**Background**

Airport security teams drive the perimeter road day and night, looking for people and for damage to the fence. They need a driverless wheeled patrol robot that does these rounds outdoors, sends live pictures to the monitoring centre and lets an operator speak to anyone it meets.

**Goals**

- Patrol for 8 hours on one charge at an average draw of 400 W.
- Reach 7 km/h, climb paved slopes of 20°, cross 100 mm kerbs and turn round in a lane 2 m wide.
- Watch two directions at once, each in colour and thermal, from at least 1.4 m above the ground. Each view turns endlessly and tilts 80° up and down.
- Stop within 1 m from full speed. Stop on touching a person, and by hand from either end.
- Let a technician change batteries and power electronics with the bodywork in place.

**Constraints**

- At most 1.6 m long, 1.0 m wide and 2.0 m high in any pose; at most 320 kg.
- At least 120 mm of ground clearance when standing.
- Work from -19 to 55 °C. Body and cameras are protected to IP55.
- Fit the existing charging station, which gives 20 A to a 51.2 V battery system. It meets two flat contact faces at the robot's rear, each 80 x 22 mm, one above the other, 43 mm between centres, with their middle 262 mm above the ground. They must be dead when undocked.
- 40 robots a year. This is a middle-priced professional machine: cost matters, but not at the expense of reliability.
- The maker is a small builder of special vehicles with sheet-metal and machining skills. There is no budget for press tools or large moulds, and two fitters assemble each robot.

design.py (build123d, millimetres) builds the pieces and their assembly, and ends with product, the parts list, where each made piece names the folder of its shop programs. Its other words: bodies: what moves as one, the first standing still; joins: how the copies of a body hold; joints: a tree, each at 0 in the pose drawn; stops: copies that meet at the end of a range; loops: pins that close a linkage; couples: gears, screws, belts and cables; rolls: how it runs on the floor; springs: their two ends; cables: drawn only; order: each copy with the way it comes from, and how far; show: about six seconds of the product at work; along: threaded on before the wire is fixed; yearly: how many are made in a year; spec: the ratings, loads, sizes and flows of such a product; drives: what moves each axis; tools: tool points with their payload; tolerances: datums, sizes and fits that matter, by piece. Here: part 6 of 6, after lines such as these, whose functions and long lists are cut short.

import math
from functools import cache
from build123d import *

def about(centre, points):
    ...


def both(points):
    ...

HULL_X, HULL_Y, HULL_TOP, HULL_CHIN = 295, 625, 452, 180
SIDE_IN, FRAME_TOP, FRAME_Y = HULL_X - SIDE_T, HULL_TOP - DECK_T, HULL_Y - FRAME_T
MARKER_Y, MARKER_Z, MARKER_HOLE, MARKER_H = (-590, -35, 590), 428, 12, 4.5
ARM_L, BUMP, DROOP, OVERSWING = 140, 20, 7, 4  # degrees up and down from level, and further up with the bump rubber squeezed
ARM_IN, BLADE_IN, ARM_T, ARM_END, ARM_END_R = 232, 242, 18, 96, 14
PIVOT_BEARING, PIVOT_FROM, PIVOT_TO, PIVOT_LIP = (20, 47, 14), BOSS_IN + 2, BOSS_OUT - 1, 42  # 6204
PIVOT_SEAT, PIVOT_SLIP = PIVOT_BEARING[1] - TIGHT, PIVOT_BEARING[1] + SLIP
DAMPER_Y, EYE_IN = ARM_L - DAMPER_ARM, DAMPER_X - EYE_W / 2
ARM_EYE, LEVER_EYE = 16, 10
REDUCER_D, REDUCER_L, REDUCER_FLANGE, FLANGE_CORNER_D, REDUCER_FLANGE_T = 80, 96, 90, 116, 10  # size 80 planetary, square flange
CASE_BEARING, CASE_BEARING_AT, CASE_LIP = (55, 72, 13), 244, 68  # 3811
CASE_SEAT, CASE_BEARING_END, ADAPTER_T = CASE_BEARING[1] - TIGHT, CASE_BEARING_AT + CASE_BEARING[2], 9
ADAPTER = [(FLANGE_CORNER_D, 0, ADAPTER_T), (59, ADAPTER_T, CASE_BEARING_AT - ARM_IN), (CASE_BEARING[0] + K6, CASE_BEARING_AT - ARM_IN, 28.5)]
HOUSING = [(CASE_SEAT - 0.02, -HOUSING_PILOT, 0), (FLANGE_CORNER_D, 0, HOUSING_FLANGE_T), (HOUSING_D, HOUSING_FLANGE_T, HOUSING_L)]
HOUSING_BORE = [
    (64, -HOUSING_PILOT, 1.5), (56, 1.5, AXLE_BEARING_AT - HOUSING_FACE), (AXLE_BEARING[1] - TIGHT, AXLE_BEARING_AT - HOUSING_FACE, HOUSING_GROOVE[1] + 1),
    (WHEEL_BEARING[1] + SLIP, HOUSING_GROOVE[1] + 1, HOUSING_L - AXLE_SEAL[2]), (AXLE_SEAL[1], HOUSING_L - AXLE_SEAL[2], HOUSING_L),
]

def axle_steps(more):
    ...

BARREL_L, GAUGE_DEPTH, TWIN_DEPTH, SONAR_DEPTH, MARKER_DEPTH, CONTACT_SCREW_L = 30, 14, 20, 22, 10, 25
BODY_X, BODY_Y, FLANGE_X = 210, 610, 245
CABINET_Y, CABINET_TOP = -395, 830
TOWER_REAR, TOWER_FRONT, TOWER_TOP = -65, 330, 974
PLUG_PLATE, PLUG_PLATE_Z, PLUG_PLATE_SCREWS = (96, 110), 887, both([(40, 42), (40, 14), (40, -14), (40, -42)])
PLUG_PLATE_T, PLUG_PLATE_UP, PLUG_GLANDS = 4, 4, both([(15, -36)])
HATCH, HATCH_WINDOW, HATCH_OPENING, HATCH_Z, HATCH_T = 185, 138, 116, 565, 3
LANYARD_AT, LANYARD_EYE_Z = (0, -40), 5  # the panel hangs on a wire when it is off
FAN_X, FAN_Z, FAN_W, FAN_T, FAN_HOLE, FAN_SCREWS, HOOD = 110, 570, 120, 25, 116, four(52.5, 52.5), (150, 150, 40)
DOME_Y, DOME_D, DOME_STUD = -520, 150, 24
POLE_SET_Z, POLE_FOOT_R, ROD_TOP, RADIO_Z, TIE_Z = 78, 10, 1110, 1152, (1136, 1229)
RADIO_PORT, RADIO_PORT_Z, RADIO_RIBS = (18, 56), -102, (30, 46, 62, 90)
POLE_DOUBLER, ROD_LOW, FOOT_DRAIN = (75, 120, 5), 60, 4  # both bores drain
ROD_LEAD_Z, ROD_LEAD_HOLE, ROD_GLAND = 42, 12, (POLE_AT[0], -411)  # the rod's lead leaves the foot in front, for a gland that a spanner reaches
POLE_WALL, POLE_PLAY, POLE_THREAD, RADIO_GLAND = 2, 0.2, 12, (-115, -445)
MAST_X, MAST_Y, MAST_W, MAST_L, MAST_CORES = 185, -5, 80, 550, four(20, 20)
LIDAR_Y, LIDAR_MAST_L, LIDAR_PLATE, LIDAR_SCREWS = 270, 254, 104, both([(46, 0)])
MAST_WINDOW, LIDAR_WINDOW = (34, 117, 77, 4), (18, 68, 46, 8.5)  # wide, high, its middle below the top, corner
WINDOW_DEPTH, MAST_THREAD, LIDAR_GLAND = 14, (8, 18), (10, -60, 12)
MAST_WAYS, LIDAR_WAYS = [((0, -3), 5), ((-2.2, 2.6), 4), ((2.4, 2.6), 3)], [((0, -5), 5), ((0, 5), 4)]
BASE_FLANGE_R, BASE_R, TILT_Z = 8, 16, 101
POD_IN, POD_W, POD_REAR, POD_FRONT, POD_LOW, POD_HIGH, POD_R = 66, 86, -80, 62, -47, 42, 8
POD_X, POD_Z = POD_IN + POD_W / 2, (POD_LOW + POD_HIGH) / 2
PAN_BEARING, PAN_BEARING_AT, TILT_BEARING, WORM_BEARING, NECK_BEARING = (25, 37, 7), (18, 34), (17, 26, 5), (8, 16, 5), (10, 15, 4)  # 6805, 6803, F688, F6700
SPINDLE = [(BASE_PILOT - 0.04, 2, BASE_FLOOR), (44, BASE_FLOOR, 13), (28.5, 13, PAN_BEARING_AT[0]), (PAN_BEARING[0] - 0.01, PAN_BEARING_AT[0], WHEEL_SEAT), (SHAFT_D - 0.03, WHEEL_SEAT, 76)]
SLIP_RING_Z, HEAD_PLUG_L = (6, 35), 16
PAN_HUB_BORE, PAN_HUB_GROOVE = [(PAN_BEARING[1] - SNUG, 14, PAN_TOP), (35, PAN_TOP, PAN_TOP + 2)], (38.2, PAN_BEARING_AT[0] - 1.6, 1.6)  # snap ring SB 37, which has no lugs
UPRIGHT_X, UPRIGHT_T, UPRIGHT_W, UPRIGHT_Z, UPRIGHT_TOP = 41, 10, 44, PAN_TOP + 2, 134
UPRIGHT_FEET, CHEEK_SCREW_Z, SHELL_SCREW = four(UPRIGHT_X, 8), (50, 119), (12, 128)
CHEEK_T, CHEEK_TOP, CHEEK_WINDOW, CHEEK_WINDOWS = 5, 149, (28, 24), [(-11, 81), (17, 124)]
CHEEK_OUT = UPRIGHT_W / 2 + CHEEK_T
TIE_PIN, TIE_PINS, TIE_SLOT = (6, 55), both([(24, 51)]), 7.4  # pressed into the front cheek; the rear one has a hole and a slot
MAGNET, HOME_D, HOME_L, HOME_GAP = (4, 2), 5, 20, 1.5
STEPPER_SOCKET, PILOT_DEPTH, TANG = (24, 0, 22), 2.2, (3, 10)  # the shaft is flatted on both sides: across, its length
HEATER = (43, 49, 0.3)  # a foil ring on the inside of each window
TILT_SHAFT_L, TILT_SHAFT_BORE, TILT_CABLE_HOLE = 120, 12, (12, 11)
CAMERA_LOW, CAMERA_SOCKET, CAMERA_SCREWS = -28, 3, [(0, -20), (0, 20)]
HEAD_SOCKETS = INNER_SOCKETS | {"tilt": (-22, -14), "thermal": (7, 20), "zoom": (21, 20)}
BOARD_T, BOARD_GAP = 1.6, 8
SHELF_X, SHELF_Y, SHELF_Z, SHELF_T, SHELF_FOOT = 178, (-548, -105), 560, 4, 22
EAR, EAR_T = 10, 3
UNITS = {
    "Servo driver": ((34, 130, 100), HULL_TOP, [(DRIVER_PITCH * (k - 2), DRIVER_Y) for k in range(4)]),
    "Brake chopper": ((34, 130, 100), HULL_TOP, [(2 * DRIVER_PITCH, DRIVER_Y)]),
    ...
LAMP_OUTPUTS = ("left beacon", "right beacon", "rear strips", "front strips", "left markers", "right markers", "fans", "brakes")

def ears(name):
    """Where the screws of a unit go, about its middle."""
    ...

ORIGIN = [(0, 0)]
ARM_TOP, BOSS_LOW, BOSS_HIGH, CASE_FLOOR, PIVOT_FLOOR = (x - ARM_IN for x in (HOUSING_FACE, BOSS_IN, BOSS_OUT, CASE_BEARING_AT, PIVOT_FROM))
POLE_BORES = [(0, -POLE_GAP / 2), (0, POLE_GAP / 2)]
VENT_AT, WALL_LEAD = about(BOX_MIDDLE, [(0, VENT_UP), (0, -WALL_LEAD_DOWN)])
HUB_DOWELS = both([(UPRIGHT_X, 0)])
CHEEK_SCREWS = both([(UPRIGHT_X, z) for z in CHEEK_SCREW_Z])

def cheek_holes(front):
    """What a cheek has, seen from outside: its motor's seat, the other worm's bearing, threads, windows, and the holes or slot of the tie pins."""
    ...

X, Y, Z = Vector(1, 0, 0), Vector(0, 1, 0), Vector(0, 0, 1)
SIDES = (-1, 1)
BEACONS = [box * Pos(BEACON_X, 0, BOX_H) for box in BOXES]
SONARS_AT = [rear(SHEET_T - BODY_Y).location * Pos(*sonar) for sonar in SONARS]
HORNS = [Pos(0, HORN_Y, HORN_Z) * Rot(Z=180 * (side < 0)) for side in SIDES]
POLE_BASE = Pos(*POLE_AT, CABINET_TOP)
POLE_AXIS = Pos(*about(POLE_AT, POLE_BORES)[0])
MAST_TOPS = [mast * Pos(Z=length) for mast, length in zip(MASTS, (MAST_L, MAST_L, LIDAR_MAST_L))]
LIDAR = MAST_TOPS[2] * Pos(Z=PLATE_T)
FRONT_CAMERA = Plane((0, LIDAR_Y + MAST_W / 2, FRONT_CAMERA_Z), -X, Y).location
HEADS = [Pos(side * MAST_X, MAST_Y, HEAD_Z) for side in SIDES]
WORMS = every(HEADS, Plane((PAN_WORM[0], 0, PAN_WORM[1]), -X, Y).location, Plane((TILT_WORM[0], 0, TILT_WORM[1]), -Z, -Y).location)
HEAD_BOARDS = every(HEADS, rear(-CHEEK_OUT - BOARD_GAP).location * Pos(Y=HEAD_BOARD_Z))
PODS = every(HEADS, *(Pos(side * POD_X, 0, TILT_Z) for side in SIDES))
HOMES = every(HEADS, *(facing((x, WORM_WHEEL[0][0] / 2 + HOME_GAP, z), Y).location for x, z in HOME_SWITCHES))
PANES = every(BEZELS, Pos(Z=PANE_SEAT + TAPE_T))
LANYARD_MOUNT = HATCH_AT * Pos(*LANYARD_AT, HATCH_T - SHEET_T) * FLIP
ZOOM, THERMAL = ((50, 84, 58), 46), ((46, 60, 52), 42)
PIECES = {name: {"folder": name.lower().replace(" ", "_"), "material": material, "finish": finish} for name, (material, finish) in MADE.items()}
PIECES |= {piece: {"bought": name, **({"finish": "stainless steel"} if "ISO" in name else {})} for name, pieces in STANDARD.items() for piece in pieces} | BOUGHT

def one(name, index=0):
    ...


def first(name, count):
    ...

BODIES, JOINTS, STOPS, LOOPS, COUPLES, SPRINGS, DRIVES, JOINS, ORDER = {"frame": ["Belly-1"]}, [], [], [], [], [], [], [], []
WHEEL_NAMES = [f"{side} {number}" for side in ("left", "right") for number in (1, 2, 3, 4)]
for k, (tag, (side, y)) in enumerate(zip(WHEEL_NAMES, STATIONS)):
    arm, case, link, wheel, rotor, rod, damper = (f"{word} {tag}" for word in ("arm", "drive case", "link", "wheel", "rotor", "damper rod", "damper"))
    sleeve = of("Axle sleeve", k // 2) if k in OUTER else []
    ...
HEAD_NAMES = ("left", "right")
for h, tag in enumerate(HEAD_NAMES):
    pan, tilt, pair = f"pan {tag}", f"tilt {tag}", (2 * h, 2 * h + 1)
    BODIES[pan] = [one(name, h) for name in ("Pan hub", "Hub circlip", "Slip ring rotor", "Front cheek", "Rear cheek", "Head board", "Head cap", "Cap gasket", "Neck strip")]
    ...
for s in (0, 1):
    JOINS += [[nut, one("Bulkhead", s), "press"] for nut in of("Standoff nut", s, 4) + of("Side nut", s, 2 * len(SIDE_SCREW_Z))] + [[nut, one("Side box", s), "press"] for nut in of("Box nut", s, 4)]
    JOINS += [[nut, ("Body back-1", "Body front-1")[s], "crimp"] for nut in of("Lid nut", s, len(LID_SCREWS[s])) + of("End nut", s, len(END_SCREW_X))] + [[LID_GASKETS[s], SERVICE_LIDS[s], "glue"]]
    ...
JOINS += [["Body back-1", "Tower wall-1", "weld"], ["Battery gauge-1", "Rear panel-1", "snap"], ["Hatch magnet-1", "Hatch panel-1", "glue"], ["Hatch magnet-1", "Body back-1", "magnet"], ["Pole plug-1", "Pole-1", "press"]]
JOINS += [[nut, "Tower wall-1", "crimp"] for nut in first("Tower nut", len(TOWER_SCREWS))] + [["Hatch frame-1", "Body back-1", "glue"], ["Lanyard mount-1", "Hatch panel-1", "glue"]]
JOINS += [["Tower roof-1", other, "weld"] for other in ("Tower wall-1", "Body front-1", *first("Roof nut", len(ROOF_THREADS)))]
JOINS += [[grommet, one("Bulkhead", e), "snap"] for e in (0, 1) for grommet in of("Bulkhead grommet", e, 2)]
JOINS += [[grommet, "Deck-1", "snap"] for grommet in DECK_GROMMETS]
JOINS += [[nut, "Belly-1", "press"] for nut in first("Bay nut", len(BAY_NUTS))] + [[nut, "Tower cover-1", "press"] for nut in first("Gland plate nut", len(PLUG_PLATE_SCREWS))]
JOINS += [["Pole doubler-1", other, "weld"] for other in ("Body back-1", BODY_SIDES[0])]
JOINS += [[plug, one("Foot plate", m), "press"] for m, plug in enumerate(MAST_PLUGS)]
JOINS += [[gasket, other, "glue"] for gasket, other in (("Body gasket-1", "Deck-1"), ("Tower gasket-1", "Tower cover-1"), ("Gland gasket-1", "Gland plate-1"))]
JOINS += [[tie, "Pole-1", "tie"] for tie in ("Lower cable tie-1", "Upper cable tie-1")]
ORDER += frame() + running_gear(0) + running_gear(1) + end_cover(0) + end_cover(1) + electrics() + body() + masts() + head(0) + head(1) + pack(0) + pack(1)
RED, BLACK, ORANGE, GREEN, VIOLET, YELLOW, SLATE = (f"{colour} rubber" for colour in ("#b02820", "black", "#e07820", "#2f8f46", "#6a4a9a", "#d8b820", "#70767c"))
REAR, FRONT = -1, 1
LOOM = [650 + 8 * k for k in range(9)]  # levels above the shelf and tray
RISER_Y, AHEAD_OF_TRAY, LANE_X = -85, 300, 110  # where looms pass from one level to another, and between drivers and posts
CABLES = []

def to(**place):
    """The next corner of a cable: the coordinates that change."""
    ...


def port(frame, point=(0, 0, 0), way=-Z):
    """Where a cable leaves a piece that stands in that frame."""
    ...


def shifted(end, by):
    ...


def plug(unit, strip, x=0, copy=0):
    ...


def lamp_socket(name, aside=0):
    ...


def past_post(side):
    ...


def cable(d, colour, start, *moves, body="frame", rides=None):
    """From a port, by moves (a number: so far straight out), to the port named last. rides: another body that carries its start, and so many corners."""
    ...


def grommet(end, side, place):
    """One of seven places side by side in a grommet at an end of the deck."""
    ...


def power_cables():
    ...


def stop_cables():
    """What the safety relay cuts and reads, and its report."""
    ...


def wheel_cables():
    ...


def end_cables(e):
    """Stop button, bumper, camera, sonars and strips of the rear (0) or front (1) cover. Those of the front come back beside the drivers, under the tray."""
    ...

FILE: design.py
def body_cables():
    cable(3, BLACK, lamp_socket("brakes"), to(z=LOOM[5]), plug("Brake switch", REAR))
    cable(1.2, SLATE, port(LANYARD_MOUNT, (0, 0, LANYARD_EYE_Z), Y), 8, to(y=-BODY_Y + 14, z=HATCH_Z - 85), to(x=-40), port(Pos(*about(UNITS["Isolator"][2][0], ears("Isolator"))[0], SHELF_Z + EAR_T + 1) * Pos(Y=-3), way=-Y))
    cable(4, VIOLET, lamp_socket("bus"), to(z=LOOM[5]), past_post(-1), plug("Computer", REAR, -10))
    cable(4, BLACK, plug("Computer", REAR, -10, 1), to(z=LOOM[3]), past_post(1), plug("Amplifier", FRONT, 30))
    for s, side in enumerate(SIDES):
        cable(4, BLACK, port(SONARS_AT[s], (0, 0, -SONAR_DEPTH)), 20, to(z=LOOM[3]), plug("Computer", REAR, 32, s))
        cable(4, BLACK, port(BEACONS[s]), to(z=WALL_LEAD[1]), to(x=side * 175), to(z=LOOM[4]), lamp_socket(LAMP_OUTPUTS[s]))
        markers = [Axis((side * (HULL_X - MARKER_DEPTH), y, MARKER_Z), -side * X) for y in MARKER_Y]
        for a, b in zip(markers, markers[1:]):
            cable(2.5, BLACK, shifted(a, 2 * Y), 14, to(y=a.position.Y + 18, z=FRAME_TOP - 5), to(y=b.position.Y - 18), to(y=b.position.Y - 2, z=MARKER_Z), shifted(b, -2 * Y))
        cable(2.5, BLACK, shifted(markers[0], -2 * Y), 30, to(y=-575, z=390), grommet(0, side, (3, 5)[s]), to(z=LOOM[2]), lamp_socket(LAMP_OUTPUTS[4 + s]))
        fan = Axis((side * (FAN_X + FAN_W / 2), BODY_Y - 12, FAN_Z), side * X)
        cable(2.5, BLACK, fan, 12, to(y=RISER_Y), to(z=LOOM[s]), lamp_socket("fans", 1.3 * side))
        through_gland = [to(x=PLUG_GLANDS[s][0], y=TOWER_REAR - 62, z=PLUG_PLATE_Z + PLUG_GLANDS[s][1]), to(y=TOWER_REAR + 50)]
        cable(6, BLACK, port(HORNS[s], (48, side * 55, 0), side * Y), 20, *through_gland, to(z=LOOM[6 + s]), plug("Amplifier", FRONT, -25 + 12 * s))
        cable(5, SLATE, plug("Computer", FRONT, -side * 40, s), to(z=LOOM[2]), plug("Network switch", FRONT, side * 55))


def sensor_cables():
    cable(5, SLATE, plug("Inertial unit", FRONT, 20), to(z=LOOM[0]), plug("Network switch", FRONT, 28))
    cable(5, BLACK, Axis((0, DOME_Y, CABINET_TOP - DOME_STUD), -Z), to(z=LOOM[8]), plug("Inertial unit", FRONT, -20))
    cable(5, BLACK, port(POLE_BASE, (*POLE_BORES[1], ROD_LOW)), ROD_LOW - ROD_LEAD_Z, to(y=ROD_GLAND[1]), to(z=LOOM[6]), plug("Computer", REAR, 44))
    window = MAST_TOPS[2].position.Z - LIDAR_WINDOW[2]
    into_mast = [22, to(x=6, y=LIDAR_Y - 66, z=window + 21), to(x=0, y=LIDAR_Y - MAST_W / 2, z=window - 8), to(y=LIDAR_Y + LIDAR_WAYS[0][0][1], z=window - 44)]
    cable(5, BLACK, port(LIDAR, LIDAR_GLAND, -Y), *into_mast, to(z=LOOM[5]), plug("Network switch", FRONT, -14))
    cable(4, SLATE, port(FRONT_CAMERA), to(y=LIDAR_Y + LIDAR_WAYS[1][0][1]), to(z=LOOM[7]), plug("Network switch", FRONT))
    radio = port(POLE_AXIS * Pos(Z=RADIO_Z), (24, 14, RADIO_PORT_Z))
    cable(5, BLACK, radio, 55, to(x=RADIO_GLAND[0], y=RADIO_GLAND[1], z=CABINET_TOP + 70), to(z=LOOM[5]), plug("Network switch", REAR, -38))


def head_cables(h):
    """Three cables come up the mast to the head's socket; beyond it, the head's own, whose plugs pass their bores one by one."""
    frame, side, pan, tilt = HEADS[h], SIDES[h], f"pan {HEAD_NAMES[h]}", f"tilt {HEAD_NAMES[h]}"
    x, y, z = frame.position
    video, supply, bus = (port(frame, (*place, 4 - HEAD_PLUG_L)) for place, _ in MAST_WAYS)
    in_window = [to(z=z - 40), to(x=x - 4, y=y - 24, z=z - 65), to(x=x + 4, z=z - 140), to(x=x, y=video.position.Y, z=z - 200)]
    cable(5, BLACK, video, *in_window, to(z=LOOM[8]), to(y=y + 50), plug("Network switch", REAR, side * 20))
    cable(4, BLACK, supply, to(z=LOOM[7 - h]), to(y=y - 50), plug("Head fuses", FRONT, 8 * side))
    cable(3, VIOLET, bus, to(z=LOOM[4]), plug("Computer", REAR, side * 50, h))

    inner = {name: port(HEAD_BOARDS[h], (*at, 0)) for name, at in HEAD_SOCKETS.items()}
    outer = {name: port(HEAD_BOARDS[h], (*at, BOARD_T), Z) for name, at in HEAD_SOCKETS.items()}
    pan_motor, tilt_motor = (port(WORMS[2 * h + k] * Pos(Z=CHEEK_OUT), STEPPER_SOCKET, X) for k in (0, 1))
    cable(5, BLACK, port(frame, (0, 0, 1.5), Z), to(z=z + 4), port(frame, (0, 0, SLIP_RING_Z[0])))
    for k, aside in enumerate(SIDES):
        home = shifted(inner["home"], aside * X)
        cable(1.5, BLACK, port(HOMES[2 * h + k], (0, 0, HOME_L), Z), 6, to(x=home.position.X, z=home.position.Z), home, body=pan)
    cable(3, BLACK, port(frame, (0, 0, SLIP_RING_Z[1]), Z), to(z=z + 86), to(x=inner["slip ring"].position.X, y=y - 27, z=inner["slip ring"].position.Z), inner["slip ring"], body=pan)
    between_wheels = [to(x=x + CHEEK_WINDOWS[0][0] - 2), to(y=y + UPRIGHT_W / 2, z=z + CHEEK_WINDOWS[0][1]), to(y=y - 10)]
    cable(3, BLACK, pan_motor, *between_wheels, to(x=inner["pan"].position.X, y=y - UPRIGHT_W / 2, z=inner["pan"].position.Z), inner["pan"], body=pan)
    cable(3, BLACK, tilt_motor, to(z=outer["tilt"].position.Z), outer["tilt"], body=pan)
    for k, (way, name, (size, _)) in enumerate(zip(SIDES, ("thermal", "zoom"), (THERMAL, ZOOM))):
        camera = port(PODS[2 * h + k], (0, -size[1] / 2 - CAMERA_SOCKET, 0), -Y)
        through_shaft = [to(y=y - 62), to(x=x + way * (POD_X - 31), z=z + TILT_Z - 2), to(y=y), to(x=x + TILT_CABLE_HOLE[0] + 1.3 * way)]
        slack = [to(z=z + 120), to(y=y + 18, z=z + 136), to(y=y - 2, z=z + 154), to(x=x + CHEEK_WINDOWS[1][0] + 5 * way, y=y - 18, z=z + CHEEK_WINDOWS[1][1]), to(x=outer[name].position.X, y=y - 54)]
        cable(2, BLACK, camera, *through_shaft, *slack, outer[name], body=pan, rides=(tilt, 4))
        heater = port(PANES[2 * h + k], (0, 0.5 - HEATER[1] / 2, -HEATER[2]))
        cable(1, BLACK, heater, 5, port(PODS[2 * h + k], (0, size[1] / 2, POD_Z + 0.5 - HEATER[1] / 2), Y), body=tilt)


power_cables()
stop_cables()
wheel_cables()
body_cables()
sensor_cables()
for k in (0, 1):
    end_cables(k)
    head_cables(k)


GENERAL = "ISO 2768-mK"


def seat(d, z, size, x=0):
    return {"at": [x, d / 2, z], "size": size, "ra": 0.8}


def placed(points, z, zone):
    return [{"at": [x, y, z], "position": zone} for x, y in points]


product = {
    "name": "Eight-wheeled outdoor airport patrol robot",
    "yearly": 40,
    "pieces": PIECES,
    "bodies": BODIES,
    "joins": JOINS,
    "joints": JOINTS,
    "stops": STOPS,
    "loops": LOOPS,
    "couples": COUPLES,
    "springs": SPRINGS,
    "drives": DRIVES,
    # The heads carry nothing but their own cameras.
    "tools": [{"on": one("Zoom camera", h), "at": list((PODS[2 * h + 1] * Pos(0, POD_FRONT - 4, POD_Z)).position), "payload_kg": 0} for h in (0, 1)],
    "rolls": {"along": list(Y), "wheels": [[f"wheel {tag}", one("Tyre", k)] for k, tag in enumerate(WHEEL_NAMES)]},
    # 48 V rail: two LiFePO4 packs of 51.2 V, 35 Ah and 70 A each; 110 A at peak, 8 A on patrol. 16 mm2 (8 across), red and black:
    #   packs - main fuse 125 A - isolator - contactor 1 - contactor 2 - bus bar; 4 mm2 pairs, fused at 40 A, to four dual drivers.
    #   A brake chopper on the bus bar burns what full or cold packs can't take back.
    #   The dock's contact bars charge at 20 A through the charge inlet and a 30 A fuse. Its diodes keep the bars dead, and need no supply:
    #   flat packs charge too. Computer 2 reads its status contact.
    #   The isolator also feeds the power relay, through a 20 A fuse, and that both converters and the gauge. The lit power button holds it on;
    #   let out, it tells the lamp board, the computers shut down, and after 60 s nothing draws current.
    # 24 V rail: converter, 20 A; one 4 mm2 pair to the branch fuses, which limit each way's current, so that a short in one leaves the rest up.
    #   Load and fuse: computers 1.5 A and 3 A each; switch with PoE 1.3 A, 3 A; amplifier and horns 4.6 A at most, 6 A; lamp board 1.1 A, 2 A;
    #   safety relay with contactors, twin sonars and the heads' motors 2.1 A, 3 A; the rest of both heads 1.6 A, 3 A; brakes 2.4 A, 4 A, and as much
    #   for the brake keys' own feed: 16.1 A. The leads are 0.75 mm2, the brake pairs 0.5. Two 2 A fuses guard each head's slip ring, each with its own return.
    # 12 V rail: converter, 5 A, through a 1 A way of the branch fuses: two round sonars and two end cameras, 0.3 A, fed on through the computers' sockets.
    # Each wheel: an orange cable (three phases of 10 A, 25 A at peak, earth and the 24 V brake pair) and a green encoder cable to its half of a driver.
    # Stop chain (yellow), all on two channels into the safety relay: both stop buttons, both bumper edges, both pairs of twin sonars, and speed and direction
    #   from the encoder outputs of drivers 2 and 3. Its four outputs cut the coils of contactors 1 and 2, the heads' motor supply, and the 24 V
    #   of the brake switch, from which one cable takes the safe-torque-off pair and the brake pair to each driver. So a stop takes the torque off and closes the brakes with no software.
    #   A button stops everything until it is let out. An edge stops the robot and then bars only the way toward it: computer 1 resets the relay,
    #   which lets the robot back off at 0.15 m/s and trips again if a wheel turns the other way. With anything within 1.5 m of the leading sonars
    #   the relay trips above 0.15 m/s. From 2.2 m/s the robot stands after 0.5 m; from 0.15 m/s after 10 mm, within the edge's 13 of hollow.
    # Brakes: the lamp board opens them through the brake switch. Its key behind the hatch, or the second key in the front panel, opens them alone,
    #   from the converter or an outside 24 V, with the torque off: a dead robot is then pushed clear from whichever end is free, and towed by its eyes.
    # CAN (violet): computer 1 - drivers 2 and 1 - rear pack; computer 2 - drivers 3 and 4 - front pack; computer 1 - lamp board.
    # Ethernet: the switch to both computers and both heads, and with PoE to lidar, front camera, radio and inertial unit.
    # Lamp board: beacons, strips, markers, fans and the brake switch on low-side switches; the power relay's status on an input.
    # Each head: both 24 V supplies with their returns, CAN from its computer and two video links pass socket and slip ring. Its board takes them in on contacts
    #   of 3 A, drives both steppers at 1 A, reads both home switches, and gives the cameras and their window heaters 12 V.
    # On both boards, sockets with unlike pins differ in series or pin count, so no lead fits where it does harm.
    # Cooling: the fans move about 30 litres a second, so 140 W warm the air inside by 3 K, and with 300 W of sun by 10 K.
    #   A zoom camera's 4.5 W go through its carrier into 0.06 m2 of white aluminium under the visor: it runs 13 K over the air, 68 C at most.
    "cables": CABLES,
    "order": ORDER,
    "tolerances": {
        "Swing arm": {"general": GENERAL, "datums": [[ARM_END / 2 + 10, 0, ARM_TOP], [0, 0, ARM_TOP - ARM_T / 2]], "features": [
            seat(CASE_SEAT, ARM_TOP - ARM_T / 2, "JS6"), seat(PIVOT_SEAT, PIVOT_FLOOR + PIVOT_BEARING[2] / 2, "JS7", ARM_L), seat(PIVOT_SLIP, BOSS_HIGH - PIVOT_BEARING[2] / 2, "JS7", ARM_L),
            seat(ARM_EYE, ARM_TOP - ARM_T / 2, "H7", DAMPER_Y)]},
        "Reducer adapter": {"general": GENERAL, "features": [seat(ADAPTER[2][0], ADAPTER[2][1] + CASE_BEARING[2] / 2, "js6"), seat(REDUCER_D, 2, "H7")]},
        "Axle housing": {"general": GENERAL, "features": [*(seat(d, (start + end) / 2, "JS7") for d, start, end in HOUSING_BORE[2:4]), seat(HOUSING[0][0], HOUSING[0][1] / 2, "js6")]},
        **{name: {"general": GENERAL, "features": [seat(d, (start + end) / 2, "js6") for d, start, end in axle_steps(0)[1:4:2]]} for name in ("Short axle", "Long axle")},
        # These places add up to 0.3 in the pan mesh and 0.2 in the tilt mesh, within what the cage slides.
        "Pan hub": {"general": GENERAL, "datums": [[0, UPRIGHT_X, UPRIGHT_Z], [0, PAN_HUB_BORE[0][0] / 2, PAN_BEARING_AT[1]]],
                    "features": [seat(PAN_HUB_BORE[0][0], PAN_BEARING_AT[1], "JS7"), *placed(HUB_DOWELS, UPRIGHT_Z - 2, 0.1)]},
        "Upright": {"general": GENERAL, "datums": [[UPRIGHT_W / 3, UPRIGHT_Z - TILT_Z, UPRIGHT_T / 3], [0, UPRIGHT_Z - TILT_Z + 3, 0]],
                    "features": placed(ORIGIN, UPRIGHT_T / 4, 0.1) + placed(both([(UPRIGHT_W / 2 - 3, z - TILT_Z) for z in CHEEK_SCREW_Z]), 0, 0.15)},
        **{name: {"general": GENERAL, "datums": [[0, TILT_Z + 6, 0], [*TIE_PINS[1], 1]], "features": placed(at["motor"] + at["bearing"], 1, 0.05) + placed(CHEEK_SCREWS, 1, 0.1)}
           for name, at in (("Front cheek", cheek_holes(True)), ("Rear cheek", cheek_holes(False)))},
        "Pan spindle": {"general": GENERAL, "features": [seat(SPINDLE[3][0], PAN_BEARING_AT[1], "js6")]},
    },
    "show": [
        {"move": {"roll": 900}, "seconds": 2},
        {"move": {"pan left": 90, "tilt left": -25, "tilt right": 20}, "seconds": 1.5},
        {"light": True, "seconds": 0.5},
        {"move": {"pan right": -180, "tilt left": 65, "tilt right": -20}, "seconds": 2},
        {"move": {"pan right": 0, "tilt left": 0, "tilt right": 0}, "seconds": 1.5},
        {"move": {"roll": 1500, "pan left": 0}, "seconds": 1.5},
    ],
    "spec": {"grams": 250000, "size": [894, 1406, 1712], "volts": 51.2, "watts": 400, "run_hours": 8, "ip": 55, "use": "vehicle, outdoor", "celsius": [-19, 55],
             "hot": dict.fromkeys(first("Window heater", 4), 40)},
}
